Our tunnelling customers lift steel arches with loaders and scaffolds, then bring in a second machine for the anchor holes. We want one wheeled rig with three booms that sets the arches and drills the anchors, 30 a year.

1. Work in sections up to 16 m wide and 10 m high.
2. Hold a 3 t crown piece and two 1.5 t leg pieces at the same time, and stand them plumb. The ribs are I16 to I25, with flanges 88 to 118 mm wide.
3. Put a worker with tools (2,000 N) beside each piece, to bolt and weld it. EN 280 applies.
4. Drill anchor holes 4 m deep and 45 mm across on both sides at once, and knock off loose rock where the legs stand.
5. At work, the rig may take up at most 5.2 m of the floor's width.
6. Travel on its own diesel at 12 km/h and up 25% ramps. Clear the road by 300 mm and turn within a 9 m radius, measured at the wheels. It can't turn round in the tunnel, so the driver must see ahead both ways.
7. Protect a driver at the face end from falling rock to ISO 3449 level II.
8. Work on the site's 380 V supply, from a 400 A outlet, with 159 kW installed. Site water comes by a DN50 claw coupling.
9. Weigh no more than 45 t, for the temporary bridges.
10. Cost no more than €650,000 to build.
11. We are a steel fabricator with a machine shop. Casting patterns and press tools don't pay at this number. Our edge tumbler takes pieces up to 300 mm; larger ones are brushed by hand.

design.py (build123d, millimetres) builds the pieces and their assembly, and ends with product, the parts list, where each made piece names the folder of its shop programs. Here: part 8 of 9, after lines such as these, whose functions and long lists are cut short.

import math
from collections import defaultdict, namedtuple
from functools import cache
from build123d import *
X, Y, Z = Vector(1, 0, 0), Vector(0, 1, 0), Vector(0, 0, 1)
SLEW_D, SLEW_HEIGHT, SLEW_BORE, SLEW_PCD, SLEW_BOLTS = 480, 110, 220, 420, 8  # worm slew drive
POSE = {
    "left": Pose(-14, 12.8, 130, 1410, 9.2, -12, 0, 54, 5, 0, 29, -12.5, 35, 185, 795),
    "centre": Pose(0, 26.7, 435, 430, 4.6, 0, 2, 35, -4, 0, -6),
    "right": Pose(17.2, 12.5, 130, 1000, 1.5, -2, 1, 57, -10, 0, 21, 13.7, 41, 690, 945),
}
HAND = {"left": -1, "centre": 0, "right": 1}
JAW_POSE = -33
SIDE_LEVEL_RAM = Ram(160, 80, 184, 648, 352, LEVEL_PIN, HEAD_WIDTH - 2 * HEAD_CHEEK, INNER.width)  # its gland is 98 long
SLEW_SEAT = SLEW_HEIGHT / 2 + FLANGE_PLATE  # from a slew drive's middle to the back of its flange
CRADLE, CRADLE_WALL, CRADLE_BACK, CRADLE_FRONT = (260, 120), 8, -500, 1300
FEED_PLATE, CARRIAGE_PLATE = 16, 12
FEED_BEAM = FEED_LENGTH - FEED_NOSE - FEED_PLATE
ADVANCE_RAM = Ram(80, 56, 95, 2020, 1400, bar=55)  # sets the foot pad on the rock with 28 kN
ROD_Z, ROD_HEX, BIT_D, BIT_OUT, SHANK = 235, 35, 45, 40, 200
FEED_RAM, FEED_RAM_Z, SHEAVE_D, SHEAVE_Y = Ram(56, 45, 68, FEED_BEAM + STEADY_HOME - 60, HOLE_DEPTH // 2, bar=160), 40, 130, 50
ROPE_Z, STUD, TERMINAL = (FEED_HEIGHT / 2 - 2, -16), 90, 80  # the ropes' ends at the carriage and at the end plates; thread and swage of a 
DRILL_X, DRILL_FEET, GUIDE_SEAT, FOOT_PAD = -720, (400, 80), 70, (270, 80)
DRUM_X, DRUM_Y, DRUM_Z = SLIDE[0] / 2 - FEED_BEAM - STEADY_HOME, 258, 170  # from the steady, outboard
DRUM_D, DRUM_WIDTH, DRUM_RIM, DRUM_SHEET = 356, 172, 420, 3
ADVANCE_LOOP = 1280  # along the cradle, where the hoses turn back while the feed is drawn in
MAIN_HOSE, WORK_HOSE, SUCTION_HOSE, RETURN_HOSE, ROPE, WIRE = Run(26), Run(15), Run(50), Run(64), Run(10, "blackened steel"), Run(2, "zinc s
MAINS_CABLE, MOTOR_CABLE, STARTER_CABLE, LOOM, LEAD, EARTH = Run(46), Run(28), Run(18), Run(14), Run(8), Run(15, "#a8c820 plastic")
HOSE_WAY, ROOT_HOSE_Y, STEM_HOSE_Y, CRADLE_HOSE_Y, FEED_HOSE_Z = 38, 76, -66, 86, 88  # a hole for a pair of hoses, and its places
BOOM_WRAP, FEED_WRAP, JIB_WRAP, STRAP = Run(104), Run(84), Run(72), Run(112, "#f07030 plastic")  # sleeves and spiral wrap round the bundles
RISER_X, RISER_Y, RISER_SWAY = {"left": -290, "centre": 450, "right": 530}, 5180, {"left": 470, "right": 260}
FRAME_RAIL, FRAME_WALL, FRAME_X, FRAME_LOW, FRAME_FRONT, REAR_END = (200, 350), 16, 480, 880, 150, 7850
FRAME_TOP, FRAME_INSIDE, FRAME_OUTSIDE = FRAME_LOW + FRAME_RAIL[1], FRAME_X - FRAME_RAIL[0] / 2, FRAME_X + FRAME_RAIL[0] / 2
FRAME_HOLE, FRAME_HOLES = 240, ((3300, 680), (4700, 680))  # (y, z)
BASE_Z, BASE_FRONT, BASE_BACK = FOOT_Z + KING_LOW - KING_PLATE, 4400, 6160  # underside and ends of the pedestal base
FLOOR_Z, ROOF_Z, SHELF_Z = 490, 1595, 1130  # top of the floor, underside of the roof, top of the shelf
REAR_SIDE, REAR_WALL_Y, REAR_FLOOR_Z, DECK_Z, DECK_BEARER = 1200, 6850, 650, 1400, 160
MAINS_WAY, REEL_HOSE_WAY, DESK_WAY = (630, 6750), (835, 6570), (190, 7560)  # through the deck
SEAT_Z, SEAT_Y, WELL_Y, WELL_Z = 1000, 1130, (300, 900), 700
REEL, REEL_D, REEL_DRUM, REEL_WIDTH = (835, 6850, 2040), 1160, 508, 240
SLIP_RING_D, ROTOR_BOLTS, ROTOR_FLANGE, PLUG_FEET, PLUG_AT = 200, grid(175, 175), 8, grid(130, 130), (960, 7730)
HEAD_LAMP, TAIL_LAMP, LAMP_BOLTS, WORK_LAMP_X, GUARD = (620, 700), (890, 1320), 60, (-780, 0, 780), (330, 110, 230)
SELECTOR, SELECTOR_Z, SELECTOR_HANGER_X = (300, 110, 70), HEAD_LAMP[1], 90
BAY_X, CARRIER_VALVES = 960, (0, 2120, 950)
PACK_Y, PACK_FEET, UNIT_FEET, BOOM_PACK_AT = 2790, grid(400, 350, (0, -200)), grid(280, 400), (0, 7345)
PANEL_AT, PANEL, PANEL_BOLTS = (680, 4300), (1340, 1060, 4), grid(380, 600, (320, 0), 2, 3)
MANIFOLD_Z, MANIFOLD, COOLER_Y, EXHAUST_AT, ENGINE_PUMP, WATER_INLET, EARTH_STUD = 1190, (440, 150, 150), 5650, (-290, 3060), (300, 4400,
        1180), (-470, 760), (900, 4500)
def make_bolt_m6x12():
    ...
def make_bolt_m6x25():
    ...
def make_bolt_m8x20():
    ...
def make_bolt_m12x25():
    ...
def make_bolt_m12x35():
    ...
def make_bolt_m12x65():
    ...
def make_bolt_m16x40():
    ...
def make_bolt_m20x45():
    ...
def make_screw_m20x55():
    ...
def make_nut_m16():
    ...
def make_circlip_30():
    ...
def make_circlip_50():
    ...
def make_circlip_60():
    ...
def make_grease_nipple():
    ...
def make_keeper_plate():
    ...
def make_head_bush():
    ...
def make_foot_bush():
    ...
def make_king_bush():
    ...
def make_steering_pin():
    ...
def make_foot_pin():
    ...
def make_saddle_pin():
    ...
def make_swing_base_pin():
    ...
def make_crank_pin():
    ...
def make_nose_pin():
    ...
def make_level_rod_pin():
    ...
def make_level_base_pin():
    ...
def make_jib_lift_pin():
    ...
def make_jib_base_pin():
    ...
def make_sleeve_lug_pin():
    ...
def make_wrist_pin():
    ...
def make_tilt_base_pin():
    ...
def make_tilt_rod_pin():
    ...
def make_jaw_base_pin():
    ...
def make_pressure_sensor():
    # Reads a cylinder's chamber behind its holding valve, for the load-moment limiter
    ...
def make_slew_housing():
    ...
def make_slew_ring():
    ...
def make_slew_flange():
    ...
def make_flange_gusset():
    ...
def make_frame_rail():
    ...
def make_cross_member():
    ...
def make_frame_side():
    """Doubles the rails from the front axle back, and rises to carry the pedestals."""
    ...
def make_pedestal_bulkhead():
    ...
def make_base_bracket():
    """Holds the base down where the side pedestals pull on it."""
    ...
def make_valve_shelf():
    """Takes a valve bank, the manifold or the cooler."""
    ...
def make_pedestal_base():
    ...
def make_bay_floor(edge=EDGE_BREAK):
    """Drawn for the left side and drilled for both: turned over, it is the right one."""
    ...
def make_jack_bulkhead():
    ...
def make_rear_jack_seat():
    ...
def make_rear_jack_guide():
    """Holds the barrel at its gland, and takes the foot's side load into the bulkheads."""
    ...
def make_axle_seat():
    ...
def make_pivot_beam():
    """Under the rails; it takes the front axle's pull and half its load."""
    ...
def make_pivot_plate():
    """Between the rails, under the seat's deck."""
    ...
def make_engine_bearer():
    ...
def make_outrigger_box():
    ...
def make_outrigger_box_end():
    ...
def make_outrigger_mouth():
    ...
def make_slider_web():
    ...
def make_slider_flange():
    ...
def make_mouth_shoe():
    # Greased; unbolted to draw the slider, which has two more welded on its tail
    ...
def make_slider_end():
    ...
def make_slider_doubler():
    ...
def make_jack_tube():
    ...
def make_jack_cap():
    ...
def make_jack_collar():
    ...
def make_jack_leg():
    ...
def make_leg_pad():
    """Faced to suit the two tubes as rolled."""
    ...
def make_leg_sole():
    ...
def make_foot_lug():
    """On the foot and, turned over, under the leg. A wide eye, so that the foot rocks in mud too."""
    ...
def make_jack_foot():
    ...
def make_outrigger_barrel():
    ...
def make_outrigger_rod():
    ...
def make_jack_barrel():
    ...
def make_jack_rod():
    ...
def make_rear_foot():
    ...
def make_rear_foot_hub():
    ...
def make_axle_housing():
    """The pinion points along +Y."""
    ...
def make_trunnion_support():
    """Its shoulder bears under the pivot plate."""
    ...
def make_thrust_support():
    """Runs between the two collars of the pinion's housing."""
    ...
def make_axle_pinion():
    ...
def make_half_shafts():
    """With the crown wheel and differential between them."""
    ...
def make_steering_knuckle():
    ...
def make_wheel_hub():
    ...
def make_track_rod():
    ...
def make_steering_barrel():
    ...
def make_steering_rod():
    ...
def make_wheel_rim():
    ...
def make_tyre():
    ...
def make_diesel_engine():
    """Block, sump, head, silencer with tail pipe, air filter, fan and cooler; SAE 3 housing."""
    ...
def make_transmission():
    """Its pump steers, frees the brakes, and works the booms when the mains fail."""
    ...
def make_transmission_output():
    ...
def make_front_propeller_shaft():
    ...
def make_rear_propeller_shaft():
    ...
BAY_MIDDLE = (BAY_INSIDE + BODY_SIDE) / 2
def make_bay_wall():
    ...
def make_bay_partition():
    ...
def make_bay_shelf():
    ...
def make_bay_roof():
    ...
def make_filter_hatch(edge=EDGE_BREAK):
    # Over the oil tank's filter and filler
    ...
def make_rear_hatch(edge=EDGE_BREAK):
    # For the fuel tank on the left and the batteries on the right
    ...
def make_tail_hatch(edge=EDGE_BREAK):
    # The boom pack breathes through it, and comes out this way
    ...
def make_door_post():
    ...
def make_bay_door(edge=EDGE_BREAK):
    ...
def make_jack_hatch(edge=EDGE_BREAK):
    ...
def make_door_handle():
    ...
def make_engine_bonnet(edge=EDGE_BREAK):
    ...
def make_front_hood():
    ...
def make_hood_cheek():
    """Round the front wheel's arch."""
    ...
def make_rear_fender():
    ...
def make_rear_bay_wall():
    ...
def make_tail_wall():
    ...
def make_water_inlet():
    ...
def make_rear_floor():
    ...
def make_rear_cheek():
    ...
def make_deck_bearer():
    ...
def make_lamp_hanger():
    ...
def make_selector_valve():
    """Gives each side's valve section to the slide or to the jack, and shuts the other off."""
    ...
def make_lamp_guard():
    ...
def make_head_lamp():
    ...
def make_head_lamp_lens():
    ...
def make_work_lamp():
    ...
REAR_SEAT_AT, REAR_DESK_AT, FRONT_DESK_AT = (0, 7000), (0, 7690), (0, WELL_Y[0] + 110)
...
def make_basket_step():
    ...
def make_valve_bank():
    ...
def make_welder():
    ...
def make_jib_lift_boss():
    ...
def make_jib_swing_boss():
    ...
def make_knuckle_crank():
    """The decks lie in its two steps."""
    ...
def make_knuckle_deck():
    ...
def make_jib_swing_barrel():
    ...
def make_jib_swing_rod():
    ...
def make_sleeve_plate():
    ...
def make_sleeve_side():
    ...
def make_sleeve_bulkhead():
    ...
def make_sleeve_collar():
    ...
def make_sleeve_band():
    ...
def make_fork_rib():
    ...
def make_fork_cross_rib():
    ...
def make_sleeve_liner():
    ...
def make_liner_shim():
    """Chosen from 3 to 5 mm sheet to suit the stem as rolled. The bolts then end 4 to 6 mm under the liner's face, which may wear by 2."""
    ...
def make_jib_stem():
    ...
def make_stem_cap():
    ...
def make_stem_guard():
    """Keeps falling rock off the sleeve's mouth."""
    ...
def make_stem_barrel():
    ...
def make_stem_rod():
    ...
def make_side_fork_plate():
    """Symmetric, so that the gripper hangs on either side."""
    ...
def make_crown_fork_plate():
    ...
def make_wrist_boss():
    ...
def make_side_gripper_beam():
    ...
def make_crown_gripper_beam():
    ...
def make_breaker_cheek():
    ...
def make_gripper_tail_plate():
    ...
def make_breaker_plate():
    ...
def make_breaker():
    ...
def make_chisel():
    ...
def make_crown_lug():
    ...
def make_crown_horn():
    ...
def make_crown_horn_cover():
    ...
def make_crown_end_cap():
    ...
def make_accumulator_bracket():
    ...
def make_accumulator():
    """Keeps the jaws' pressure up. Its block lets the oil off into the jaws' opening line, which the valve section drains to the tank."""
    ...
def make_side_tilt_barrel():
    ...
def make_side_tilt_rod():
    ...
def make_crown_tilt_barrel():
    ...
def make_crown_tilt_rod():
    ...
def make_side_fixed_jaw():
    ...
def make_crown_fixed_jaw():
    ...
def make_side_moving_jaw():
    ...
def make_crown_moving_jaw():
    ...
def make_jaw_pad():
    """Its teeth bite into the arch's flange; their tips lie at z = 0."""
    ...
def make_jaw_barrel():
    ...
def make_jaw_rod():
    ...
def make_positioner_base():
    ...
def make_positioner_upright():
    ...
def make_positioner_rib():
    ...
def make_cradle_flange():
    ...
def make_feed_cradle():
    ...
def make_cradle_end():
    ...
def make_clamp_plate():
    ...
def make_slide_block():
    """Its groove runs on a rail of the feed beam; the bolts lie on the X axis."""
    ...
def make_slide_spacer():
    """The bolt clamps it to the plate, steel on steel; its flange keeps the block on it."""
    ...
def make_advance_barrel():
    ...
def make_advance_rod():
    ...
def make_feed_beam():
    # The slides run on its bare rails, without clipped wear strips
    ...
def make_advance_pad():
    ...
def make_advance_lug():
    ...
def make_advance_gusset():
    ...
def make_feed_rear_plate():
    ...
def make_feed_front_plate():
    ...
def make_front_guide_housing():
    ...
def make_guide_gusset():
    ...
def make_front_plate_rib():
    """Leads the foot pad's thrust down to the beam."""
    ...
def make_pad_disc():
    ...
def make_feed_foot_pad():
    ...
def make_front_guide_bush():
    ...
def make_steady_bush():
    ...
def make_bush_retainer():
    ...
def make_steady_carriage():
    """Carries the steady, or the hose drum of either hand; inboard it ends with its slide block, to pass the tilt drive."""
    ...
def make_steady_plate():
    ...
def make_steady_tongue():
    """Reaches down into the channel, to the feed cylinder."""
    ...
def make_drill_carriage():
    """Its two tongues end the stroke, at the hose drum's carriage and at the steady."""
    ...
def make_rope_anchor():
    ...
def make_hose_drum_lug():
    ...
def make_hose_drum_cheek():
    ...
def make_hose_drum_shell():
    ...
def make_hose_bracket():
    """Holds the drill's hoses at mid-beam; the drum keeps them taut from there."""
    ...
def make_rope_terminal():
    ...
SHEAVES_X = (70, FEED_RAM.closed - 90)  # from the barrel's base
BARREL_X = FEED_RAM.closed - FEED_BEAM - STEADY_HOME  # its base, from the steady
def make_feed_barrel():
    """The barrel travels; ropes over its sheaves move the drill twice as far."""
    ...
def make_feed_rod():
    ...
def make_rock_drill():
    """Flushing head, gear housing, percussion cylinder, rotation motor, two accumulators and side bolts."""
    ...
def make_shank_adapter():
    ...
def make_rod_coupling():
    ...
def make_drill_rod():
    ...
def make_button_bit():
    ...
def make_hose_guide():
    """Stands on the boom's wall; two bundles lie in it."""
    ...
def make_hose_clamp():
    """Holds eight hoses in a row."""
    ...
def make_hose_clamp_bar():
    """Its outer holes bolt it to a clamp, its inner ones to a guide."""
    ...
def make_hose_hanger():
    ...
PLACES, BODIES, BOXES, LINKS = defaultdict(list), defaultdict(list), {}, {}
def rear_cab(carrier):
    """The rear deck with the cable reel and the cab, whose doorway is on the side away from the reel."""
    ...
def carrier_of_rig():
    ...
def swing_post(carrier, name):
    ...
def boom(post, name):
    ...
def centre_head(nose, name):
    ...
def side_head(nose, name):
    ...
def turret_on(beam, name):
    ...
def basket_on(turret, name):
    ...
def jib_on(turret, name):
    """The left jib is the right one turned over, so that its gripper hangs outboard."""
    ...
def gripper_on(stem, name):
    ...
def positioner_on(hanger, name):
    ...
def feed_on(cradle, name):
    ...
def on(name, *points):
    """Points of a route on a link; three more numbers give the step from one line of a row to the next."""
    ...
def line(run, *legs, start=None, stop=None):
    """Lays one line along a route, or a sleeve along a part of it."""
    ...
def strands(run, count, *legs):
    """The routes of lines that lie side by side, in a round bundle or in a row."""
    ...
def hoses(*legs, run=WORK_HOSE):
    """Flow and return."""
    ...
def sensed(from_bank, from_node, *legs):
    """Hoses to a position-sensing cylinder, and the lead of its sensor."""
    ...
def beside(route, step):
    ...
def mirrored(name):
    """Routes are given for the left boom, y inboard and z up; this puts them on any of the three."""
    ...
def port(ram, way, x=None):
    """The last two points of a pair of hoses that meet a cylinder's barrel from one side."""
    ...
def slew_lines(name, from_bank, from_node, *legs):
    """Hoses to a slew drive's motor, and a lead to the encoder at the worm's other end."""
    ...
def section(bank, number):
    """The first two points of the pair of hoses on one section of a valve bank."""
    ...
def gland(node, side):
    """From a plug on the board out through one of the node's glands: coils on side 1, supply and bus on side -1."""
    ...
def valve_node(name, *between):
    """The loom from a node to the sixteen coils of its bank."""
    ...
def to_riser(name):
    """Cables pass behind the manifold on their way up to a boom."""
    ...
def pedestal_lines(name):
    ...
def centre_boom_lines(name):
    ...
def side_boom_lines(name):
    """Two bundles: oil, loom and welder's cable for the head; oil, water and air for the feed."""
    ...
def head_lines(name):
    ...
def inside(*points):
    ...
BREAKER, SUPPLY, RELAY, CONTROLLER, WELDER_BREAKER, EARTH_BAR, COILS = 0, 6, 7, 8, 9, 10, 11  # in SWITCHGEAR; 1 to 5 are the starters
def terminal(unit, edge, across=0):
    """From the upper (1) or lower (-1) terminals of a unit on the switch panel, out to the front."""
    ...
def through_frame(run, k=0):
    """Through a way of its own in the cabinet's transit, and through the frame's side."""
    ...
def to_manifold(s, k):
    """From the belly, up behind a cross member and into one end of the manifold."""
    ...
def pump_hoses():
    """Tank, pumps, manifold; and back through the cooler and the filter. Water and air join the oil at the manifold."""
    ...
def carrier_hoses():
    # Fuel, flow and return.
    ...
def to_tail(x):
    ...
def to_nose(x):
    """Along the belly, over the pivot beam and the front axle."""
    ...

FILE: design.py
def power_wiring():
    line(MAINS_CABLE, inside(*((PLUG_AT[0], PLUG_AT[1] - y, DECK_Z + z) for y, z in ((0, 310), (0, 560), (130, 800), (372, 800)))))
    line(MAINS_CABLE, on("cable reel", *((r, 0, SLEW_SEAT + REEL_WIDTH / 2) for r in (REEL_DRUM / 2, SLEW_BORE / 2 - 10))))
    line(MAINS_CABLE, terminal(BREAKER, 1), inside((1080, 4740, 1200), (980, FRAME_HOLES[1][0], 740)), through_frame(MAINS_CABLE), to_tail(0)[:2],
         inside((150, 6150, 1120), (300, 6330, 1280), (520, 6370, 1300), (635, 6480, 1270), (635, 6660, 1260), (*MAINS_WAY, DECK_Z - 30),
                 (*MAINS_WAY, DECK_Z + 60), (575, 6830, 1850), (700, *REEL[1:]), (REEL[0] - SLEW_HEIGHT / 2, *REEL[1:])))
    for k, unit in enumerate((*range(1, SUPPLY + 1), WELDER_BREAKER)):
        line(MOTOR_CABLE, terminal(BREAKER, -1, 26 * k - 78), terminal(unit, 1)[::-1])
    line(EARTH, terminal(BREAKER, 1, -70), terminal(EARTH_BAR, 1)[::-1])
    line(EARTH, terminal(EARTH_BAR, -1), inside(*((EARTH_STUD[0] + x, EARTH_STUD[1], FLOOR_Z + PANEL[2] + z) for x, z in ((140, 70), (110, 12), (60, 9)))))
    belly = {1: inside((480, 4400, 600), (480, 3450, 600), (590, 3230, 660)), -1: inside((400, 4400, 590), (300, 3500, 540), (0, 3200, 545), (-590, 3220, 660))}
    for s, pack, upper, (y, z) in ((1, 2, 1, (10, 345)), (-1, 3, 4, (30, 385))):
        line(MOTOR_CABLE, terminal(pack, -1), through_frame(MOTOR_CABLE, pack - 1), belly[s],
             inside((s * 740, 3200, 900), (s * 900, 3120, 1045), (s * BAY_X, PACK_Y + 190, FLOOR_Z + 555)))
        line(MOTOR_CABLE, terminal(upper, -1), through_frame(MOTOR_CABLE, upper - 1), belly[s],
             inside((s * 700, 3330, 900), (s * 700, 3400, SHELF_Z), (s * 760, 3250, 1480), (s * 930, 2900, 1525), (s * BAY_MIDDLE, PACK_Y - y, SHELF_Z + z)))
    line(MOTOR_CABLE, terminal(5, -1), through_frame(MOTOR_CABLE, 4), to_tail(20), inside((10, 6900, 1110), (0, BOOM_PACK_AT[1] - 150, REAR_FLOOR_Z + 462)))

    def to_battery(y):
        return inside((400, 6930, 800), (650, 7000, 850), (740, y - 30, 960), (800, y, REAR_FLOOR_Z + 250))
    line(LOOM, terminal(SUPPLY, -1, -80), through_frame(LOOM, 15), to_tail(110), to_battery(7150))
    for k in (0, 1):  # plus and minus, straight to the starter
        line(STARTER_CABLE, inside((230, 3480 - 50 * k, 1040), *((300, y, 1040 + 20 * k) for y in (3600, 3750, 4500)), (90, 5000, 1040 + 20 * k)),
             to_tail(70 + 20 * k)[1:], to_battery(7250 + 250 * k))
    line(EARTH, inside((230, 3300, 1040), (300, 3280, 1010), (FRAME_INSIDE, 3260, 1040)))


def control_wiring():
    def wire(run, a, b):
        line(run, terminal(*a), terminal(*b)[::-1])
    wire(LEAD, (SUPPLY, -1, 40), (CONTROLLER, -1, -90))
    wire(LEAD, (SUPPLY, -1, 80), (RELAY, 1, -16))
    wire(LOOM, (SUPPLY, -1, -40), (COILS, 1, 90))
    wire(LEAD, (CONTROLLER, -1, -60), (COILS, 1, -40))
    # The safety relay's outputs: coil supply, controller, all contactors, and the diesel's stop.
    wire(LEAD, (RELAY, 1, -8), (COILS, 1, -80))
    wire(LEAD, (RELAY, 1, 0), (CONTROLLER, -1, 90))
    line(LEAD, terminal(RELAY, 1, 8), terminal(WELDER_BREAKER, 1, 50)[1:], *(terminal(unit, -1, 50)[1:] for unit in (5, 4, 3, 2)), terminal(1, -1, 50)[::-1])
    line(LEAD, terminal(RELAY, 1, 16), through_frame(LEAD, 5), inside((330, 4450, 850), (310, 3650, 930), (230, 3550, 940)))
    line(LOOM, terminal(CONTROLLER, 1, -100), through_frame(LOOM, 10), inside((310, 4450, 830), (300, 3650, 900), (230, 3550, 900)))  # engine
    line(LOOM, terminal(CONTROLLER, 1, -80), through_frame(LOOM, 11), inside((340, 4500, 850), (310, 4400, 920), (240, 4350, 930)))  # gearbox
    line(LOOM, terminal(CONTROLLER, 1, -60), through_frame(LOOM, 12), to_manifold(1, 3))  # brake, water and air valves
    # Each desk has a loom to the controller, and a lead from its stop button to the relay.
    desks = (to_nose(430) + inside((420, 520, 660), (280, 420, 620), (*FRONT_DESK_WAY, WELL_Z - 30), (*FRONT_DESK_WAY, WELL_Z + 30), (150, FRONT_DESK_AT[1], 800)),
             to_tail(90) + inside((260, 6900, 1200), (230, 7450, 1280), (*DESK_WAY, DECK_Z - 30), (*DESK_WAY, DECK_Z + 30), (150, REAR_DESK_AT[1], 1500)))
    for k, desk in enumerate(desks):
        line(LOOM, terminal(CONTROLLER, 1, 80 + 20 * k), through_frame(LOOM, 13 + k), desk)
        line(LEAD, terminal(RELAY, -1, 8 + 8 * k), through_frame(LEAD, 3 + k), beside(desk, Vector(0, 8, 8) if k else Z * 11))
    for k, name in enumerate((*HAND, "carrier")):
        node = name + " node"
        line(LOOM, terminal(COILS, -1, 40 * k - 60), on(node, (-170, 0, 180)), gland(node, -1)[::-1])
        leaving = on(node, (180, 0, 200)) + through_frame(LOOM, k + 6)
        if name == "carrier":
            valve_node(name, leaving, to_nose(0)[:2], inside((300, 2050, 830), (230, 1985, 940)))
        else:
            riser = to_riser(name) + inside((RISER_X[name], RISER_Y + 70, BASE_Z - 40), (RISER_X[name], RISER_Y + 70, 2350))
            valve_node(name, leaving, riser, on(name + " valves", (260, -120, 130)))
    to_front = to_nose(430) + inside((480, 350, 730), (450, 120, 700))
    line(LEAD, terminal(CONTROLLER, 1, 20), through_frame(LEAD, 8), to_front, inside((150, -20, 600), (40, -90, 600), (0, -90, SELECTOR_Z - SELECTOR[1] / 2)))
    to_lamps = terminal(CONTROLLER, 1) + through_frame(LEAD, 6) + to_front
    for s in (-1, 1):
        line(LEAD, to_lamps, inside((s * (HEAD_LAMP[0] - 130), 0, 720), (s * (HEAD_LAMP[0] - 100), -100, HEAD_LAMP[1]),
                (s * (HEAD_LAMP[0] - 62), -110, HEAD_LAMP[1])))
        line(LEAD, terminal(CONTROLLER, 1, 40), through_frame(LEAD, 7), to_tail(130),
                inside((270, 7000, 1200), (s * 200, 7720, 1300), *((s * (TAIL_LAMP[0] - x), REAR_END + y, TAIL_LAMP[1])
                for x, y in ((160, -90), (110, -20), (110, 10), (62, 30)))))
    for x in WORK_LAMP_X:
        line(LEAD, to_lamps, inside((x + 280, 20, 720), (x + 280, -160, 745), (x + 240, -190, 850), (x + 185, -200, 1050), (x + 130, -200, 1085)))


def feed_lines(name, flushing):
    """From the positioner's valves to the levelling cylinder, both slew drives, the feed and the drill."""
    leg, bank, bus, radius = mirrored(name), name + " feed valves", gland(name + " feed node", -1), SHEAVE_D / 2
    valve_node(name + " feed", leg("positioner", (-220, -385, 370), (-270, -320, 290)))
    hoses(section(bank, 1), leg("hanger", (-420, 250, 480)), leg("nose", (-480, 260, 50), (-460, 220, -200), (-380, 210, -480)),
            leg("levelling barrel", *port(SIDE_LEVEL_RAM, -Y, 200)))
    slew_lines(name + " feed turn", section(bank, 2), bus, leg("positioner", (-260, 150, 260)), leg("hanger", (-150, 450, 450)))
    slew_lines(name + " feed tilt", section(bank, 3), bus, leg("positioner", (-260, -130, 480), (-150, -330, 760)))

    # Over the positioner, under the cradle, round the advance loop to the bracket at mid-beam, back round the hose drum and on to the rock drill.
    over = leg("positioner", (-170, -30, 530), (100, -60, 550), (280, -220, 520)) + leg("cradle", (520, 220, -130), (740, 0, -135))
    bight = ADVANCE_LOOP + POSE[name].advance / 2
    loop = leg("cradle", (950, -190, -85), (bight - 200, -220, -40), (bight, -340, -40), (bight - 80, -500, -20), (bight - 310, -480, 90))
    row, reach = (0, -MAIN_HOSE.d, 0), (DRUM_D + MAIN_HOSE.d) / 2
    wrap = [(-reach * math.sin(k * math.pi / 6), -reach * math.cos(k * math.pi / 6)) for k in range(7)]
    last = (leg("hose bracket", *((x, y - DRUM_Y, 0, *row) for x, y in ((120, -30), (25, 0), (-25, 0))))
            + leg("drum carriage", *((x, -DRUM_Y, DRUM_Z + z, *row) for x, z in ((40, -reach), *wrap, (40, reach))))
            + leg("drill", (DRILL_X - 130, -DRUM_Y, DRUM_Z + reach - 10, *row)))
    six = strands(MAIN_HOSE, 6, over, loop, last)[::-1]
    line(FEED_WRAP, over, loop, last, start=len(over) + 1, stop=len(over) + 4)
    oil = [strand for number in (6, 7) for strand in strands(MAIN_HOSE, 2, section(bank, number), leg("positioner", (-310, -110, 400)))]
    # Water and air go to the flushing head, then come the rotation motor's ports and the percussion cylinder's.
    ports = ((-240, 60, 0), (-290, 60, 0), (-600, 55, 118), (-660, 55, 118), (-620, 85, -50), (-700, 85, -50))
    for start, strand, (x, y, z) in zip(flushing + oil, six, ports):
        line(MAIN_HOSE, start, strand, leg("drill", (x, -y - 70, ROD_Z + z), (x, -y, ROD_Z + z)))

    way_in = [(CRADLE_BACK + x, -CRADLE_HOSE_Y, 0, 0, 0, 16) for x in (-60, -FEED_PLATE, 20)]
    sensed(section(bank, 4), bus, leg("positioner", (-300, -40, 400)), over[:-1],
            leg("cradle", (400, 0, -130), (0, -40, -100), (-520, -80, -110), (-610, -80, -50), *way_in,
            (CRADLE_BACK + 100, -ADVANCE_RAM.tube / 2, 0, 0, 0, 16)))
    way_in = [(x - FEED_BEAM, 0, FEED_HOSE_Z, 0, 16, 0) for x in (-70, -FEED_PLATE - 5, 0)]
    sensed(section(bank, 5), bus, leg("positioner", (-300, -70, 400)), over, loop,
          leg("hose bracket", *((x, y - DRUM_Y + 93, 0, 0, 15, 0) for x, y in ((120, -30), (25, 0), (-25, 0)))),
          leg("feed", *((x, -140, 0) for x in (-3200, -3400, 300 - FEED_BEAM, 100 - FEED_BEAM)), (-FEED_BEAM - 70, -140, 40), *way_in,
                  (14 - FEED_BEAM, 0, FEED_RAM_Z + FEED_RAM.rod / 2, 0, 16, 0)))
    for s, x, rope in ((1, SHEAVES_X[0], "pull"), (-1, SHEAVES_X[1], "return")):
        hub, y = BARREL_X - x, s * SHEAVE_Y
        turn = [(hub + s * radius * math.sin(k * math.pi / 4), y, FEED_RAM_Z + radius * math.cos(k * math.pi / 4)) for k in range(5)]
        runs = [(hub - s * 10, y, FEED_RAM_Z + z) for z in (radius, -radius)]
        live, dead = (on(f"{name} {rope} rope {end} end", (0, 0, STUD / 2 + TERMINAL)) for end in ("live", "dead"))
        line(ROPE, live, on(name + " steady", runs[0], *turn, runs[1]), dead)


# ---------------------------------------------------------------- layout: the whole rig


def lay_out():
    carrier = carrier_of_rig()
    for name in ("centre", "left", "right"):
        nose = boom(swing_post(carrier, name), name)
        head, beam = (side_head if HAND[name] else centre_head)(nose, name)
        turret = turret_on(beam, name)
        stem = jib_on(turret, name)
        basket_on(turret, name)
        gripper_on(stem, name)
        if HAND[name]:
            feed_on(positioner_on(head, name), name)
    rear_cab(carrier)
    for name in HAND:
        pedestal_lines(name)
        (side_boom_lines if HAND[name] else centre_boom_lines)(name)
        head_lines(name)
    pump_hoses()
    carrier_hoses()
    power_wiring()
    control_wiring()


def side_booms(**moves):
    """The same move on both side booms; about an upright axis it is counted outboard."""
    upright = ("swing", "head_slew", "turret_slew", "feed_turn")
    return {f"{name} {axis.replace('_', ' ')}": value * (HAND[name] if axis in upright else 1) for name in ("left", "right") for axis, value in moves.items()}


def centre_boom(**moves):
    return {"centre " + axis.replace("_", " "): value for axis, value in moves.items()}


SHOW = [
    {"move": centre_boom(lift=-16, jib_lift=-25, turret_slew=-2, jib_swing=4, gripper_tilt=6, jaw_1_grip=-20, jaw_2_grip=-20)
            | side_booms(lift=-14), "seconds": 1.3},
    {"move": centre_boom(jaw_1_grip=-JAW_POSE, jaw_2_grip=-JAW_POSE) | side_booms(jaw_1_grip=-JAW_POSE, jaw_2_grip=-JAW_POSE), "seconds": 0.5},
    {"move": centre_boom(swing=3, lift=18, first_stage=1100, second_stage=1100, turret_slew=-12, jib_lift=50, jib_telescope=220, gripper_tilt=-4)
     | side_booms(swing=14, lift=6, first_stage=700, second_stage=300, head_slew=-25, turret_slew=15, jib_lift=-25, jib_telescope=200,
             gripper_tilt=55), "seconds": 2.2},
    {"move": side_booms(jib_telescope=0, gripper_tilt=0, feed_advance=700, feed_tilt=-22, feed_turn=12, breaker=-25), "seconds": 1.1},
    {"move": side_booms(drill_feed=3000, drill_rotation=360), "seconds": 2, "steady": True},
]


if __name__ == "__main__":
    lay_out()
    assembly = Compound(children=[
        *[place * make_bolt_m6x12() for place in PLACES["Bolt M6x12"]],  # Bolt M6x12
        *[place * make_bolt_m6x25() for place in PLACES["Bolt M6x25"]],  # Bolt M6x25
        *[place * make_bolt_m8x20() for place in PLACES["Bolt M8x20"]],  # Bolt M8x20
        *[place * make_bolt_m12x25() for place in PLACES["Bolt M12x25"]],  # Bolt M12x25
        *[place * make_bolt_m12x35() for place in PLACES["Bolt M12x35"]],  # Bolt M12x35
        *[place * make_bolt_m12x65() for place in PLACES["Bolt M12x65"]],  # Bolt M12x65

        *[place * make_bolt_m16x40() for place in PLACES["Bolt M16x40"]],  # Bolt M16x40
        *[place * make_bolt_m20x45() for place in PLACES["Bolt M20x45"]],  # Bolt M20x45
        *[place * make_screw_m20x55() for place in PLACES["Screw M20x55"]],  # Screw M20x55
        *[place * make_nut_m16() for place in PLACES["Nut M16"]],  # Nut M16
        *[place * make_circlip_30() for place in PLACES["Circlip 30"]],  # Circlip 30
        *[place * make_circlip_50() for place in PLACES["Circlip 50"]],  # Circlip 50
        *[place * make_circlip_60() for place in PLACES["Circlip 60"]],  # Circlip 60
        *[place * make_grease_nipple() for place in PLACES["Grease nipple"]],  # Grease nipple
        *[place * make_keeper_plate() for place in PLACES["Keeper plate"]],  # Keeper plate
        *[place * make_head_bush() for place in PLACES["Head bush"]],  # Head bush
        *[place * make_foot_bush() for place in PLACES["Foot bush"]],  # Foot bush
        *[place * make_king_bush() for place in PLACES["King bush"]],  # King bush
        *[place * make_steering_pin() for place in PLACES["Steering pin"]],  # Steering pin
        *[place * make_foot_pin() for place in PLACES["Foot pin"]],  # Foot pin
        *[place * make_saddle_pin() for place in PLACES["Saddle pin"]],  # Saddle pin
        *[place * make_swing_base_pin() for place in PLACES["Swing base pin"]],  # Swing base pin
        *[place * make_crank_pin() for place in PLACES["Crank pin"]],  # Crank pin
        *[place * make_nose_pin() for place in PLACES["Nose pin"]],  # Nose pin
        *[place * make_level_rod_pin() for place in PLACES["Level rod pin"]],  # Level rod pin
        *[place * make_level_base_pin() for place in PLACES["Level base pin"]],  # Level base pin
        *[place * make_jib_lift_pin() for place in PLACES["Jib lift pin"]],  # Jib lift pin
        *[place * make_jib_base_pin() for place in PLACES["Jib base pin"]],  # Jib base pin
        *[place * make_sleeve_lug_pin() for place in PLACES["Sleeve lug pin"]],  # Sleeve lug pin
        *[place * make_wrist_pin() for place in PLACES["Wrist pin"]],  # Wrist pin
        *[place * make_tilt_base_pin() for place in PLACES["Tilt base pin"]],  # Tilt base pin
        *[place * make_tilt_rod_pin() for place in PLACES["Tilt rod pin"]],  # Tilt rod pin
        *[place * make_jaw_base_pin() for place in PLACES["Jaw base pin"]],  # Jaw base pin
        *[place * make_pressure_sensor() for place in PLACES["Pressure sensor"]],  # Pressure sensor
        *[place * make_slew_housing() for place in PLACES["Slew housing"]],  # Slew housing
        *[place * make_slew_ring() for place in PLACES["Slew ring"]],  # Slew ring
        *[place * make_slew_flange() for place in PLACES["Slew flange"]],  # Slew flange
        *[place * make_flange_gusset() for place in PLACES["Flange gusset"]],  # Flange gusset
        *[place * make_frame_rail() for place in PLACES["Frame rail"]],  # Frame rail
        *[place * make_cross_member() for place in PLACES["Cross member"]],  # Cross member
        *[place * make_frame_side() for place in PLACES["Frame side"]],  # Frame side
        *[place * make_pedestal_bulkhead() for place in PLACES["Pedestal bulkhead"]],  # Pedestal bulkhead
        *[place * make_base_bracket() for place in PLACES["Base bracket"]],  # Base bracket
        *[place * make_valve_shelf() for place in PLACES["Valve shelf"]],  # Valve shelf
        *[place * make_pedestal_base() for place in PLACES["Pedestal base"]],  # Pedestal base
        *[place * make_bay_floor() for place in PLACES["Bay floor"]],  # Bay floor
        *[place * make_jack_bulkhead() for place in PLACES["Jack bulkhead"]],  # Jack bulkhead
        *[place * make_rear_jack_seat() for place in PLACES["Rear jack seat"]],  # Rear jack seat
        *[place * make_rear_jack_guide() for place in PLACES["Rear jack guide"]],  # Rear jack guide
        *[place * make_axle_seat() for place in PLACES["Axle seat"]],  # Axle seat
        *[place * make_pivot_beam() for place in PLACES["Pivot beam"]],  # Pivot beam
        *[place * make_pivot_plate() for place in PLACES["Pivot plate"]],  # Pivot plate
        *[place * make_engine_bearer() for place in PLACES["Engine bearer"]],  # Engine bearer
        *[place * make_outrigger_box() for place in PLACES["Outrigger box"]],  # Outrigger box
        *[place * make_outrigger_box_end() for place in PLACES["Outrigger box end"]],  # Outrigger box end
        *[place * make_outrigger_mouth() for place in PLACES["Outrigger mouth"]],  # Outrigger mouth
        *[place * make_slider_web() for place in PLACES["Slider web"]],  # Slider web
        *[place * make_slider_flange() for place in PLACES["Slider flange"]],  # Slider flange
        *[place * make_mouth_shoe() for place in PLACES["Mouth shoe"]],  # Mouth shoe
        *[place * make_slider_end() for place in PLACES["Slider end"]],  # Slider end
        *[place * make_slider_doubler() for place in PLACES["Slider doubler"]],  # Slider doubler
        *[place * make_jack_tube() for place in PLACES["Jack tube"]],  # Jack tube
        *[place * make_jack_cap() for place in PLACES["Jack cap"]],  # Jack cap
        *[place * make_jack_collar() for place in PLACES["Jack collar"]],  # Jack collar
        *[place * make_jack_leg() for place in PLACES["Jack leg"]],  # Jack leg
        *[place * make_leg_pad() for place in PLACES["Leg pad"]],  # Leg pad
        *[place * make_leg_sole() for place in PLACES["Leg sole"]],  # Leg sole
        *[place * make_foot_lug() for place in PLACES["Foot lug"]],  # Foot lug
        *[place * make_jack_foot() for place in PLACES["Jack foot"]],  # Jack foot
        *[place * make_outrigger_barrel() for place in PLACES["Outrigger barrel"]],  # Outrigger barrel
        *[place * make_outrigger_rod() for place in PLACES["Outrigger rod"]],  # Outrigger rod
        *[place * make_jack_barrel() for place in PLACES["Jack barrel"]],  # Jack barrel
        *[place * make_jack_rod() for place in PLACES["Jack rod"]],  # Jack rod
        *[place * make_rear_foot() for place in PLACES["Rear foot"]],  # Rear foot
        *[place * make_rear_foot_hub() for place in PLACES["Rear foot hub"]],  # Rear foot hub
        *[place * make_axle_housing() for place in PLACES["Axle housing"]],  # Axle housing
        *[place * make_trunnion_support() for place in PLACES["Trunnion support"]],  # Trunnion support
        *[place * make_thrust_support() for place in PLACES["Thrust support"]],  # Thrust support
        *[place * make_axle_pinion() for place in PLACES["Axle pinion"]],  # Axle pinion
        *[place * make_half_shafts() for place in PLACES["Half shafts"]],  # Half shafts
        *[place * make_steering_knuckle() for place in PLACES["Steering knuckle"]],  # Steering knuckle
        *[place * make_wheel_hub() for place in PLACES["Wheel hub"]],  # Wheel hub
        *[place * make_track_rod() for place in PLACES["Track rod"]],  # Track rod
        *[place * make_steering_barrel() for place in PLACES["Steering barrel"]],  # Steering barrel
        *[place * make_steering_rod() for place in PLACES["Steering rod"]],  # Steering rod
        *[place * make_wheel_rim() for place in PLACES["Wheel rim"]],  # Wheel rim
        *[place * make_tyre() for place in PLACES["Tyre"]],  # Tyre
        *[place * make_diesel_engine() for place in PLACES["Diesel engine"]],  # Diesel engine
        *[place * make_transmission() for place in PLACES["Transmission"]],  # Transmission
        *[place * make_transmission_output() for place in PLACES["Transmission output"]],  # Transmission output
        *[place * make_front_propeller_shaft() for place in PLACES["Front propeller shaft"]],  # Front propeller shaft
        *[place * make_rear_propeller_shaft() for place in PLACES["Rear propeller shaft"]],  # Rear propeller shaft
        *[place * make_bay_wall() for place in PLACES["Bay wall"]],  # Bay wall
        *[place * make_bay_partition() for place in PLACES["Bay partition"]],  # Bay partition
        *[place * make_bay_shelf() for place in PLACES["Bay shelf"]],  # Bay shelf
        *[place * make_bay_roof() for place in PLACES["Bay roof"]],  # Bay roof
        *[place * make_filter_hatch() for place in PLACES["Filter hatch"]],  # Filter hatch
        *[place * make_rear_hatch() for place in PLACES["Rear hatch"]],  # Rear hatch
        *[place * make_tail_hatch() for place in PLACES["Tail hatch"]],  # Tail hatch
        *[place * make_door_post() for place in PLACES["Door post"]],  # Door post
        *[place * make_bay_door() for place in PLACES["Bay door"]],  # Bay door
        *[place * make_jack_hatch() for place in PLACES["Jack hatch"]],  # Jack hatch
        *[place * make_door_handle() for place in PLACES["Door handle"]],  # Door handle
        *[place * make_engine_bonnet() for place in PLACES["Engine bonnet"]],  # Engine bonnet
        *[place * make_front_hood() for place in PLACES["Front hood"]],  # Front hood
        *[place * make_hood_cheek() for place in PLACES["Hood cheek"]],  # Hood cheek
        *[place * make_rear_fender() for place in PLACES["Rear fender"]],  # Rear fender
        *[place * make_rear_bay_wall() for place in PLACES["Rear bay wall"]],  # Rear bay wall
        *[place * make_tail_wall() for place in PLACES["Tail wall"]],  # Tail wall
        *[place * make_water_inlet() for place in PLACES["Water inlet"]],  # Water inlet
        *[place * make_rear_floor() for place in PLACES["Rear floor"]],  # Rear floor
        *[place * make_rear_cheek() for place in PLACES["Rear cheek"]],  # Rear cheek
        *[place * make_deck_bearer() for place in PLACES["Deck bearer"]],  # Deck bearer
        *[place * make_lamp_hanger() for place in PLACES["Lamp hanger"]],  # Lamp hanger
        *[place * make_selector_valve() for place in PLACES["Selector valve"]],  # Selector valve
        *[place * make_lamp_guard() for place in PLACES["Lamp guard"]],  # Lamp guard
        *[place * make_head_lamp() for place in PLACES["Head lamp"]],  # Head lamp
        *[place * make_head_lamp_lens() for place in PLACES["Head lamp lens"]],  # Head lamp lens
        *[place * make_work_lamp() for place in PLACES["Work lamp"]],  # Work lamp
        *[place * make_foot_well() for place in PLACES["Foot well"]],  # Foot well
        *[place * make_well_side() for place in PLACES["Well side"]],  # Well side
        *[place * make_belly_guard() for place in PLACES["Belly guard"]],  # Belly guard
        *[place * make_canopy_sleeve() for place in PLACES["Canopy sleeve"]],  # Canopy sleeve
        *[place * make_canopy_post() for place in PLACES["Canopy post"]],  # Canopy post
        *[place * make_canopy_pin() for place in PLACES["Canopy pin"]],  # Canopy pin
        *[place * make_front_canopy() for place in PLACES["Front canopy"]],  # Front canopy
        *[place * make_canopy_rib() for place in PLACES["Canopy rib"]],  # Canopy rib
        *[place * make_canopy_barrel() for place in PLACES["Canopy barrel"]],  # Canopy barrel
        *[place * make_canopy_rod() for place in PLACES["Canopy rod"]],  # Canopy rod
        *[place * make_guard_hoop() for place in PLACES["Guard hoop"]],  # Guard hoop
        *[place * make_hoop_rail() for place in PLACES["Hoop rail"]],  # Hoop rail
        *[place * make_driver_seat() for place in PLACES["Driver seat"]],  # Driver seat
        *[place * make_steering_desk() for place in PLACES["Steering desk"]],  # Steering desk
        *[place * make_rear_deck() for place in PLACES["Rear deck"]],  # Rear deck
        *[place * make_cab_post() for place in PLACES["Cab post"]],  # Cab post
        *[place * make_cab_end_wall() for place in PLACES["Cab end wall"]],  # Cab end wall
        *[place * make_cab_side_wall() for place in PLACES["Cab side wall"]],  # Cab side wall
        *[place * make_cab_duct() for place in PLACES["Cab duct"]],  # Cab duct
        *[place * make_seat_riser() for place in PLACES["Seat riser"]],  # Seat riser
        *[place * make_ladder_stringer() for place in PLACES["Ladder stringer"]],  # Ladder stringer
        *[place * make_grab_handle() for place in PLACES["Grab handle"]],  # Grab handle
        *[place * make_side_glass() for place in PLACES["Side glass"]],  # Side glass
        *[place * make_cab_roof() for place in PLACES["Cab roof"]],  # Cab roof
        *[place * make_windscreen() for place in PLACES["Windscreen"]],  # Windscreen
        *[place * make_reel_stand() for place in PLACES["Reel stand"]],  # Reel stand
        *[place * make_reel_guard() for place in PLACES["Reel guard"]],  # Reel guard
        *[place * make_fairlead_bar() for place in PLACES["Fairlead bar"]],  # Fairlead bar
        *[place * make_reel_drive_housing() for place in PLACES["Reel drive housing"]],  # Reel drive housing
        *[place * make_reel_drive_ring() for place in PLACES["Reel drive ring"]],  # Reel drive ring
        *[place * make_reel_hub() for place in PLACES["Reel hub"]],  # Reel hub
        *[place * make_reel_cheek() for place in PLACES["Reel cheek"]],  # Reel cheek
        *[place * make_reel_drum() for place in PLACES["Reel drum"]],  # Reel drum
        *[place * make_trailing_cable() for place in PLACES["Trailing cable"]],  # Trailing cable
        *[place * make_mains_plug() for place in PLACES["Mains plug"]],  # Mains plug
        *[place * make_slip_ring_stator() for place in PLACES["Slip ring stator"]],  # Slip ring stator
        *[place * make_slip_ring_rotor() for place in PLACES["Slip ring rotor"]],  # Slip ring rotor
        *[place * make_drilling_power_pack() for place in PLACES["Drilling power pack"]],  # Drilling power pack
        *[place * make_boom_power_pack() for place in PLACES["Boom power pack"]],  # Boom power pack
        *[place * make_water_pump() for place in PLACES["Water pump"]],  # Water pump
        *[place * make_air_compressor() for place in PLACES["Air compressor"]],  # Air compressor
        *[place * make_battery_box() for place in PLACES["Battery box"]],  # Battery box
        *[place * make_manifold() for place in PLACES["Manifold"]],  # Manifold
        *[place * make_oil_cooler() for place in PLACES["Oil cooler"]],  # Oil cooler
        *[place * make_tank_foot() for place in PLACES["Tank foot"]],  # Tank foot
        *[place * make_oil_tank_shell() for place in PLACES["Oil tank shell"]],  # Oil tank shell
        *[place * make_oil_tank_side() for place in PLACES["Oil tank side"]],  # Oil tank side
        *[place * make_oil_tank_outer_side() for place in PLACES["Oil tank outer side"]],  # Oil tank outer side
        *[place * make_oil_tank_baffle() for place in PLACES["Oil tank baffle"]],  # Oil tank baffle
        *[place * make_cleanout_cover() for place in PLACES["Cleanout cover"]],  # Cleanout cover
        *[place * make_drain_plug() for place in PLACES["Drain plug"]],  # Drain plug
        *[place * make_suction_valve() for place in PLACES["Suction valve"]],  # Suction valve
        *[place * make_oil_tank_lid() for place in PLACES["Oil tank lid"]],  # Oil tank lid
        *[place * make_fuel_tank_shell() for place in PLACES["Fuel tank shell"]],  # Fuel tank shell
        *[place * make_fuel_tank_side() for place in PLACES["Fuel tank side"]],  # Fuel tank side
        *[place * make_fuel_tank_lid() for place in PLACES["Fuel tank lid"]],  # Fuel tank lid
        *[place * make_tank_filter() for place in PLACES["Tank filter"]],  # Tank filter
        *[place * make_return_filter() for place in PLACES["Return filter"]],  # Return filter
        *[place * make_main_breaker() for place in PLACES["Main breaker"]],  # Main breaker
        *[place * make_motor_starter() for place in PLACES["Motor starter"]],  # Motor starter
        *[place * make_power_supply() for place in PLACES["Power supply"]],  # Power supply
        *[place * make_welder_breaker() for place in PLACES["Welder breaker"]],  # Welder breaker
        *[place * make_earth_bar() for place in PLACES["Earth bar"]],  # Earth bar
        *[place * make_safety_relay() for place in PLACES["Safety relay"]],  # Safety relay
        *[place * make_coil_contactor() for place in PLACES["Coil contactor"]],  # Coil contactor
        *[place * make_mobile_controller() for place in PLACES["Mobile controller"]],  # Mobile controller
        *[place * make_earth_lug() for place in PLACES["Earth lug"]],  # Earth lug
        *[place * make_switch_panel() for place in PLACES["Switch panel"]],  # Switch panel
        *[place * make_cabinet_side() for place in PLACES["Cabinet side"]],  # Cabinet side
        *[place * make_mounting_plate() for place in PLACES["Mounting plate"]],  # Mounting plate
        *[place * make_cabinet_frame() for place in PLACES["Cabinet frame"]],  # Cabinet frame
        *[place * make_cabinet_land() for place in PLACES["Cabinet land"]],  # Cabinet land
        *[place * make_cabinet_gasket() for place in PLACES["Cabinet gasket"]],  # Cabinet gasket
        *[place * make_cabinet_door() for place in PLACES["Cabinet door"]],  # Cabinet door
        *[place * make_isolator_handle() for place in PLACES["Isolator handle"]],  # Isolator handle
        *[place * make_cable_transit() for place in PLACES["Cable transit"]],  # Cable transit
        *[place * make_node_box() for place in PLACES["Node box"]],  # Node box
        *[place * make_node_lid() for place in PLACES["Node lid"]],  # Node lid
        *[place * make_valve_driver_board() for place in PLACES["Valve driver board"]],  # Valve driver board
        *[place * make_screw_m4x8() for place in PLACES["Screw M4x8"]],  # Screw M4x8
        *[place * make_stop_button() for place in PLACES["Stop button"]],  # Stop button
        *[place * make_pedestal_web() for place in PLACES["Pedestal web"]],  # Pedestal web
        *[place * make_pedestal_face() for place in PLACES["Pedestal face"]],  # Pedestal face
        *[place * make_pedestal_cap() for place in PLACES["Pedestal cap"]],  # Pedestal cap
        *[place * make_swing_lug() for place in PLACES["Swing lug"]],  # Swing lug
        *[place * make_side_swing_lug() for place in PLACES["Side swing lug"]],  # Side swing lug
        *[place * make_king_boss() for place in PLACES["King boss"]],  # King boss
        *[place * make_king_pin() for place in PLACES["King pin"]],  # King pin
        *[place * make_king_pin_flag() for place in PLACES["King pin flag"]],  # King pin flag
        *[place * make_post_arm() for place in PLACES["Post arm"]],  # Post arm
        *[place * make_side_post_arm() for place in PLACES["Side post arm"]],  # Side post arm
        *[place * make_post_floor() for place in PLACES["Post floor"]],  # Post floor
        *[place * make_post_web() for place in PLACES["Post web"]],  # Post web
        *[place * make_post_rib() for place in PLACES["Post rib"]],  # Post rib
        *[place * make_post_cheek() for place in PLACES["Post cheek"]],  # Post cheek
        *[place * make_swing_barrel() for place in PLACES["Swing barrel"]],  # Swing barrel
        *[place * make_swing_rod() for place in PLACES["Swing rod"]],  # Swing rod
        *[place * make_side_swing_barrel() for place in PLACES["Side swing barrel"]],  # Side swing barrel
        *[place * make_side_swing_rod() for place in PLACES["Side swing rod"]],  # Side swing rod
        *[place * make_lift_barrel() for place in PLACES["Lift barrel"]],  # Lift barrel
        *[place * make_lift_rod() for place in PLACES["Lift rod"]],  # Lift rod
        *[place * make_side_outer_shell() for place in PLACES["Side outer shell"]],  # Side outer shell
        *[place * make_centre_outer_shell() for place in PLACES["Centre outer shell"]],  # Centre outer shell
        *[place * make_middle_shell() for place in PLACES["Middle shell"]],  # Middle shell
        *[place * make_side_inner_shell() for place in PLACES["Side inner shell"]],  # Side inner shell
        *[place * make_centre_inner_shell() for place in PLACES["Centre inner shell"]],  # Centre inner shell
        *[place * make_outer_collar_band() for place in PLACES["Outer collar band"]],  # Outer collar band
        *[place * make_middle_collar_band() for place in PLACES["Middle collar band"]],  # Middle collar band
        *[place * make_outer_collar_flange() for place in PLACES["Outer collar flange"]],  # Outer collar flange
        *[place * make_middle_collar_flange() for place in PLACES["Middle collar flange"]],  # Middle collar flange
        *[place * make_collar_rib() for place in PLACES["Collar rib"]],  # Collar rib
        *[place * make_root_cheek() for place in PLACES["Root cheek"]],  # Root cheek
        *[place * make_foot_boss() for place in PLACES["Foot boss"]],  # Foot boss
        *[place * make_root_plate() for place in PLACES["Root plate"]],  # Root plate
        *[place * make_middle_tail_plate() for place in PLACES["Middle tail plate"]],  # Middle tail plate
        *[place * make_inner_tail_plate() for place in PLACES["Inner tail plate"]],  # Inner tail plate
        *[place * make_barrel_guide() for place in PLACES["Barrel guide"]],  # Barrel guide
        *[place * make_saddle_cheek() for place in PLACES["Saddle cheek"]],  # Saddle cheek
        *[place * make_saddle_belly() for place in PLACES["Saddle belly"]],  # Saddle belly
        *[place * make_side_nose_cheek() for place in PLACES["Side nose cheek"]],  # Side nose cheek
        *[place * make_centre_nose_cheek() for place in PLACES["Centre nose cheek"]],  # Centre nose cheek
        *[place * make_inner_end_plate() for place in PLACES["Inner end plate"]],  # Inner end plate
        *[place * make_nose_cover() for place in PLACES["Nose cover"]],  # Nose cover
        *[place * make_wear_pad() for place in PLACES["Wear pad"]],  # Wear pad
        *[place * make_narrow_wear_pad() for place in PLACES["Narrow wear pad"]],  # Narrow wear pad
        *[place * make_wear_pad_shim() for place in PLACES["Wear pad shim"]],  # Wear pad shim
        *[place * make_narrow_pad_shim() for place in PLACES["Narrow pad shim"]],  # Narrow pad shim
        *[place * make_tail_pad() for place in PLACES["Tail pad"]],  # Tail pad
        *[place * make_small_tail_pad() for place in PLACES["Small tail pad"]],  # Small tail pad
        *[place * make_telescope_barrel() for place in PLACES["Telescope barrel"]],  # Telescope barrel
        *[place * make_telescope_rod() for place in PLACES["Telescope rod"]],  # Telescope rod
        *[place * make_upper_chain_tray() for place in PLACES["Upper chain tray"]],  # Upper chain tray
        *[place * make_lower_chain_tray() for place in PLACES["Lower chain tray"]],  # Lower chain tray
        *[place * make_upper_tray_arm() for place in PLACES["Upper tray arm"]],  # Upper tray arm
        *[place * make_lower_tray_arm() for place in PLACES["Lower tray arm"]],  # Lower tray arm
        *[place * make_nose_boss() for place in PLACES["Nose boss"]],  # Nose boss
        *[place * make_side_level_barrel() for place in PLACES["Side level barrel"]],  # Side level barrel
        *[place * make_side_level_rod() for place in PLACES["Side level rod"]],  # Side level rod
        *[place * make_centre_level_barrel() for place in PLACES["Centre level barrel"]],  # Centre level barrel
        *[place * make_centre_level_rod() for place in PLACES["Centre level rod"]],  # Centre level rod
        *[place * make_hanger_cheek() for place in PLACES["Hanger cheek"]],  # Hanger cheek
        *[place * make_hanger_wall() for place in PLACES["Hanger wall"]],  # Hanger wall
        *[place * make_head_beam_side() for place in PLACES["Head beam side"]],  # Head beam side
        *[place * make_head_beam_bottom() for place in PLACES["Head beam bottom"]],  # Head beam bottom
        *[place * make_head_beam_top() for place in PLACES["Head beam top"]],  # Head beam top
        *[place * make_head_beam_nose() for place in PLACES["Head beam nose"]],  # Head beam nose
        *[place * make_nose_gusset() for place in PLACES["Nose gusset"]],  # Nose gusset
        *[place * make_head_beam_tail() for place in PLACES["Head beam tail"]],  # Head beam tail
        *[place * make_centre_head_cheek() for place in PLACES["Centre head cheek"]],  # Centre head cheek
        *[place * make_centre_head_wall() for place in PLACES["Centre head wall"]],  # Centre head wall
        *[place * make_centre_head_bottom() for place in PLACES["Centre head bottom"]],  # Centre head bottom
        *[place * make_centre_head_top() for place in PLACES["Centre head top"]],  # Centre head top
        *[place * make_centre_valve_shelf() for place in PLACES["Centre valve shelf"]],  # Centre valve shelf
        *[place * make_centre_head_nose() for place in PLACES["Centre head nose"]],  # Centre head nose
        *[place * make_head_rest() for place in PLACES["Head rest"]],  # Head rest
        *[place * make_turret_flange() for place in PLACES["Turret flange"]],  # Turret flange
        *[place * make_turret_cheek() for place in PLACES["Turret cheek"]],  # Turret cheek
        *[place * make_turret_rib() for place in PLACES["Turret rib"]],  # Turret rib
        *[place * make_turret_deck() for place in PLACES["Turret deck"]],  # Turret deck
        *[place * make_jib_barrel() for place in PLACES["Jib barrel"]],  # Jib barrel
        *[place * make_jib_rod() for place in PLACES["Jib rod"]],  # Jib rod
        *[place * make_side_basket_floor() for place in PLACES["Side basket floor"]],  # Side basket floor
        *[place * make_centre_basket_floor() for place in PLACES["Centre basket floor"]],  # Centre basket floor
        *[place * make_basket_post() for place in PLACES["Basket post"]],  # Basket post
        *[place * make_side_basket_rail() for place in PLACES["Side basket rail"]],  # Side basket rail
        *[place * make_centre_basket_rail() for place in PLACES["Centre basket rail"]],  # Centre basket rail
        *[place * make_basket_short_rail() for place in PLACES["Basket short rail"]],  # Basket short rail
        *[place * make_gate_bar() for place in PLACES["Gate bar"]],  # Gate bar
        *[place * make_gate_sleeve() for place in PLACES["Gate sleeve"]],  # Gate sleeve
        *[place * make_harness_eye() for place in PLACES["Harness eye"]],  # Harness eye
        *[place * make_basket_post_cap() for place in PLACES["Basket post cap"]],  # Basket post cap
        *[place * make_basket_bar() for place in PLACES["Basket bar"]],  # Basket bar
        *[place * make_side_kick_plate() for place in PLACES["Side kick plate"]],  # Side kick plate
        *[place * make_short_kick_plate() for place in PLACES["Short kick plate"]],  # Short kick plate
        *[place * make_console_plate() for place in PLACES["Console plate"]],  # Console plate
        *[place * make_valve_hood() for place in PLACES["Valve hood"]],  # Valve hood
        *[place * make_gangway_lug() for place in PLACES["Gangway lug"]],  # Gangway lug
        *[place * make_gangway_stringer() for place in PLACES["Gangway stringer"]],  # Gangway stringer
        *[place * make_lock_pin() for place in PLACES["Lock pin"]],  # Lock pin
        *[place * make_gangway_tread() for place in PLACES["Gangway tread"]],  # Gangway tread
        *[place * make_gangway_rung() for place in PLACES["Gangway rung"]],  # Gangway rung
        *[place * make_basket_step() for place in PLACES["Basket step"]],  # Basket step
        *[place * make_valve_bank() for place in PLACES["Valve bank"]],  # Valve bank
        *[place * make_welder() for place in PLACES["Welder"]],  # Welder
        *[place * make_jib_lift_boss() for place in PLACES["Jib lift boss"]],  # Jib lift boss
        *[place * make_jib_swing_boss() for place in PLACES["Jib swing boss"]],  # Jib swing boss
        *[place * make_knuckle_crank() for place in PLACES["Knuckle crank"]],  # Knuckle crank
        *[place * make_knuckle_deck() for place in PLACES["Knuckle deck"]],  # Knuckle deck
        *[place * make_jib_swing_barrel() for place in PLACES["Jib swing barrel"]],  # Jib swing barrel
        *[place * make_jib_swing_rod() for place in PLACES["Jib swing rod"]],  # Jib swing rod
        *[place * make_sleeve_plate() for place in PLACES["Sleeve plate"]],  # Sleeve plate
        *[place * make_sleeve_side() for place in PLACES["Sleeve side"]],  # Sleeve side
        *[place * make_sleeve_bulkhead() for place in PLACES["Sleeve bulkhead"]],  # Sleeve bulkhead
        *[place * make_sleeve_collar() for place in PLACES["Sleeve collar"]],  # Sleeve collar
        *[place * make_sleeve_band() for place in PLACES["Sleeve band"]],  # Sleeve band
        *[place * make_fork_rib() for place in PLACES["Fork rib"]],  # Fork rib
        *[place * make_fork_cross_rib() for place in PLACES["Fork cross rib"]],  # Fork cross rib
        *[place * make_sleeve_liner() for place in PLACES["Sleeve liner"]],  # Sleeve liner
        *[place * make_liner_shim() for place in PLACES["Liner shim"]],  # Liner shim
        *[place * make_jib_stem() for place in PLACES["Jib stem"]],  # Jib stem
        *[place * make_stem_cap() for place in PLACES["Stem cap"]],  # Stem cap
        *[place * make_stem_guard() for place in PLACES["Stem guard"]],  # Stem guard
        *[place * make_stem_barrel() for place in PLACES["Stem barrel"]],  # Stem barrel
        *[place * make_stem_rod() for place in PLACES["Stem rod"]],  # Stem rod
        *[place * make_side_fork_plate() for place in PLACES["Side fork plate"]],  # Side fork plate

        *[place * make_crown_fork_plate() for place in PLACES["Crown fork plate"]],  # Crown fork plate
        *[place * make_wrist_boss() for place in PLACES["Wrist boss"]],  # Wrist boss
        *[place * make_side_gripper_beam() for place in PLACES["Side gripper beam"]],  # Side gripper beam
        *[place * make_crown_gripper_beam() for place in PLACES["Crown gripper beam"]],  # Crown gripper beam
        *[place * make_breaker_cheek() for place in PLACES["Breaker cheek"]],  # Breaker cheek
        *[place * make_gripper_tail_plate() for place in PLACES["Gripper tail plate"]],  # Gripper tail plate
        *[place * make_breaker_plate() for place in PLACES["Breaker plate"]],  # Breaker plate
        *[place * make_breaker() for place in PLACES["Breaker"]],  # Breaker
        *[place * make_chisel() for place in PLACES["Chisel"]],  # Chisel
        *[place * make_crown_lug() for place in PLACES["Crown lug"]],  # Crown lug
        *[place * make_crown_horn() for place in PLACES["Crown horn"]],  # Crown horn
        *[place * make_crown_horn_cover() for place in PLACES["Crown horn cover"]],  # Crown horn cover
        *[place * make_crown_end_cap() for place in PLACES["Crown end cap"]],  # Crown end cap
        *[place * make_accumulator_bracket() for place in PLACES["Accumulator bracket"]],  # Accumulator bracket
        *[place * make_accumulator() for place in PLACES["Accumulator"]],  # Accumulator
        *[place * make_side_tilt_barrel() for place in PLACES["Side tilt barrel"]],  # Side tilt barrel
        *[place * make_side_tilt_rod() for place in PLACES["Side tilt rod"]],  # Side tilt rod
        *[place * make_crown_tilt_barrel() for place in PLACES["Crown tilt barrel"]],  # Crown tilt barrel
        *[place * make_crown_tilt_rod() for place in PLACES["Crown tilt rod"]],  # Crown tilt rod
        *[place * make_side_fixed_jaw() for place in PLACES["Side fixed jaw"]],  # Side fixed jaw
        *[place * make_crown_fixed_jaw() for place in PLACES["Crown fixed jaw"]],  # Crown fixed jaw
        *[place * make_side_moving_jaw() for place in PLACES["Side moving jaw"]],  # Side moving jaw
        *[place * make_crown_moving_jaw() for place in PLACES["Crown moving jaw"]],  # Crown moving jaw
        *[place * make_jaw_pad() for place in PLACES["Jaw pad"]],  # Jaw pad
        *[place * make_jaw_barrel() for place in PLACES["Jaw barrel"]],  # Jaw barrel
        *[place * make_jaw_rod() for place in PLACES["Jaw rod"]],  # Jaw rod
        *[place * make_positioner_base() for place in PLACES["Positioner base"]],  # Positioner base
        *[place * make_positioner_upright() for place in PLACES["Positioner upright"]],  # Positioner upright
        *[place * make_positioner_rib() for place in PLACES["Positioner rib"]],  # Positioner rib
        *[place * make_cradle_flange() for place in PLACES["Cradle flange"]],  # Cradle flange
        *[place * make_feed_cradle() for place in PLACES["Feed cradle"]],  # Feed cradle
        *[place * make_cradle_end() for place in PLACES["Cradle end"]],  # Cradle end
        *[place * make_clamp_plate() for place in PLACES["Clamp plate"]],  # Clamp plate
        *[place * make_slide_block() for place in PLACES["Slide block"]],  # Slide block
        *[place * make_slide_spacer() for place in PLACES["Slide spacer"]],  # Slide spacer
        *[place * make_advance_barrel() for place in PLACES["Advance barrel"]],  # Advance barrel
        *[place * make_advance_rod() for place in PLACES["Advance rod"]],  # Advance rod
        *[place * make_feed_beam() for place in PLACES["Feed beam"]],  # Feed beam
        *[place * make_advance_pad() for place in PLACES["Advance pad"]],  # Advance pad
        *[place * make_advance_lug() for place in PLACES["Advance lug"]],  # Advance lug
        *[place * make_advance_gusset() for place in PLACES["Advance gusset"]],  # Advance gusset
        *[place * make_feed_rear_plate() for place in PLACES["Feed rear plate"]],  # Feed rear plate
        *[place * make_feed_front_plate() for place in PLACES["Feed front plate"]],  # Feed front plate
        *[place * make_front_guide_housing() for place in PLACES["Front guide housing"]],  # Front guide housing
        *[place * make_guide_gusset() for place in PLACES["Guide gusset"]],  # Guide gusset
        *[place * make_front_plate_rib() for place in PLACES["Front plate rib"]],  # Front plate rib
        *[place * make_pad_disc() for place in PLACES["Pad disc"]],  # Pad disc
        *[place * make_feed_foot_pad() for place in PLACES["Feed foot pad"]],  # Feed foot pad
        *[place * make_front_guide_bush() for place in PLACES["Front guide bush"]],  # Front guide bush
        *[place * make_steady_bush() for place in PLACES["Steady bush"]],  # Steady bush
        *[place * make_bush_retainer() for place in PLACES["Bush retainer"]],  # Bush retainer
        *[place * make_steady_carriage() for place in PLACES["Steady carriage"]],  # Steady carriage
        *[place * make_steady_plate() for place in PLACES["Steady plate"]],  # Steady plate
        *[place * make_steady_tongue() for place in PLACES["Steady tongue"]],  # Steady tongue
        *[place * make_drill_carriage() for place in PLACES["Drill carriage"]],  # Drill carriage
        *[place * make_rope_anchor() for place in PLACES["Rope anchor"]],  # Rope anchor
        *[place * make_hose_drum_lug() for place in PLACES["Hose drum lug"]],  # Hose drum lug
        *[place * make_hose_drum_cheek() for place in PLACES["Hose drum cheek"]],  # Hose drum cheek
        *[place * make_hose_drum_shell() for place in PLACES["Hose drum shell"]],  # Hose drum shell
        *[place * make_hose_bracket() for place in PLACES["Hose bracket"]],  # Hose bracket
        *[place * make_rope_terminal() for place in PLACES["Rope terminal"]],  # Rope terminal
        *[place * make_feed_barrel() for place in PLACES["Feed barrel"]],  # Feed barrel
        *[place * make_feed_rod() for place in PLACES["Feed rod"]],  # Feed rod
        *[place * make_rock_drill() for place in PLACES["Rock drill"]],  # Rock drill
        *[place * make_shank_adapter() for place in PLACES["Shank adapter"]],  # Shank adapter
        *[place * make_rod_coupling() for place in PLACES["Rod coupling"]],  # Rod coupling
        *[place * make_drill_rod() for place in PLACES["Drill rod"]],  # Drill rod
        *[place * make_button_bit() for place in PLACES["Button bit"]],  # Button bit
        *[place * make_hose_guide() for place in PLACES["Hose guide"]],  # Hose guide
        *[place * make_hose_clamp() for place in PLACES["Hose clamp"]],  # Hose clamp
        *[place * make_hose_clamp_bar() for place in PLACES["Hose clamp bar"]],  # Hose clamp bar
        *[place * make_hose_hanger() for place in PLACES["Hose hanger"]],  # Hose hanger
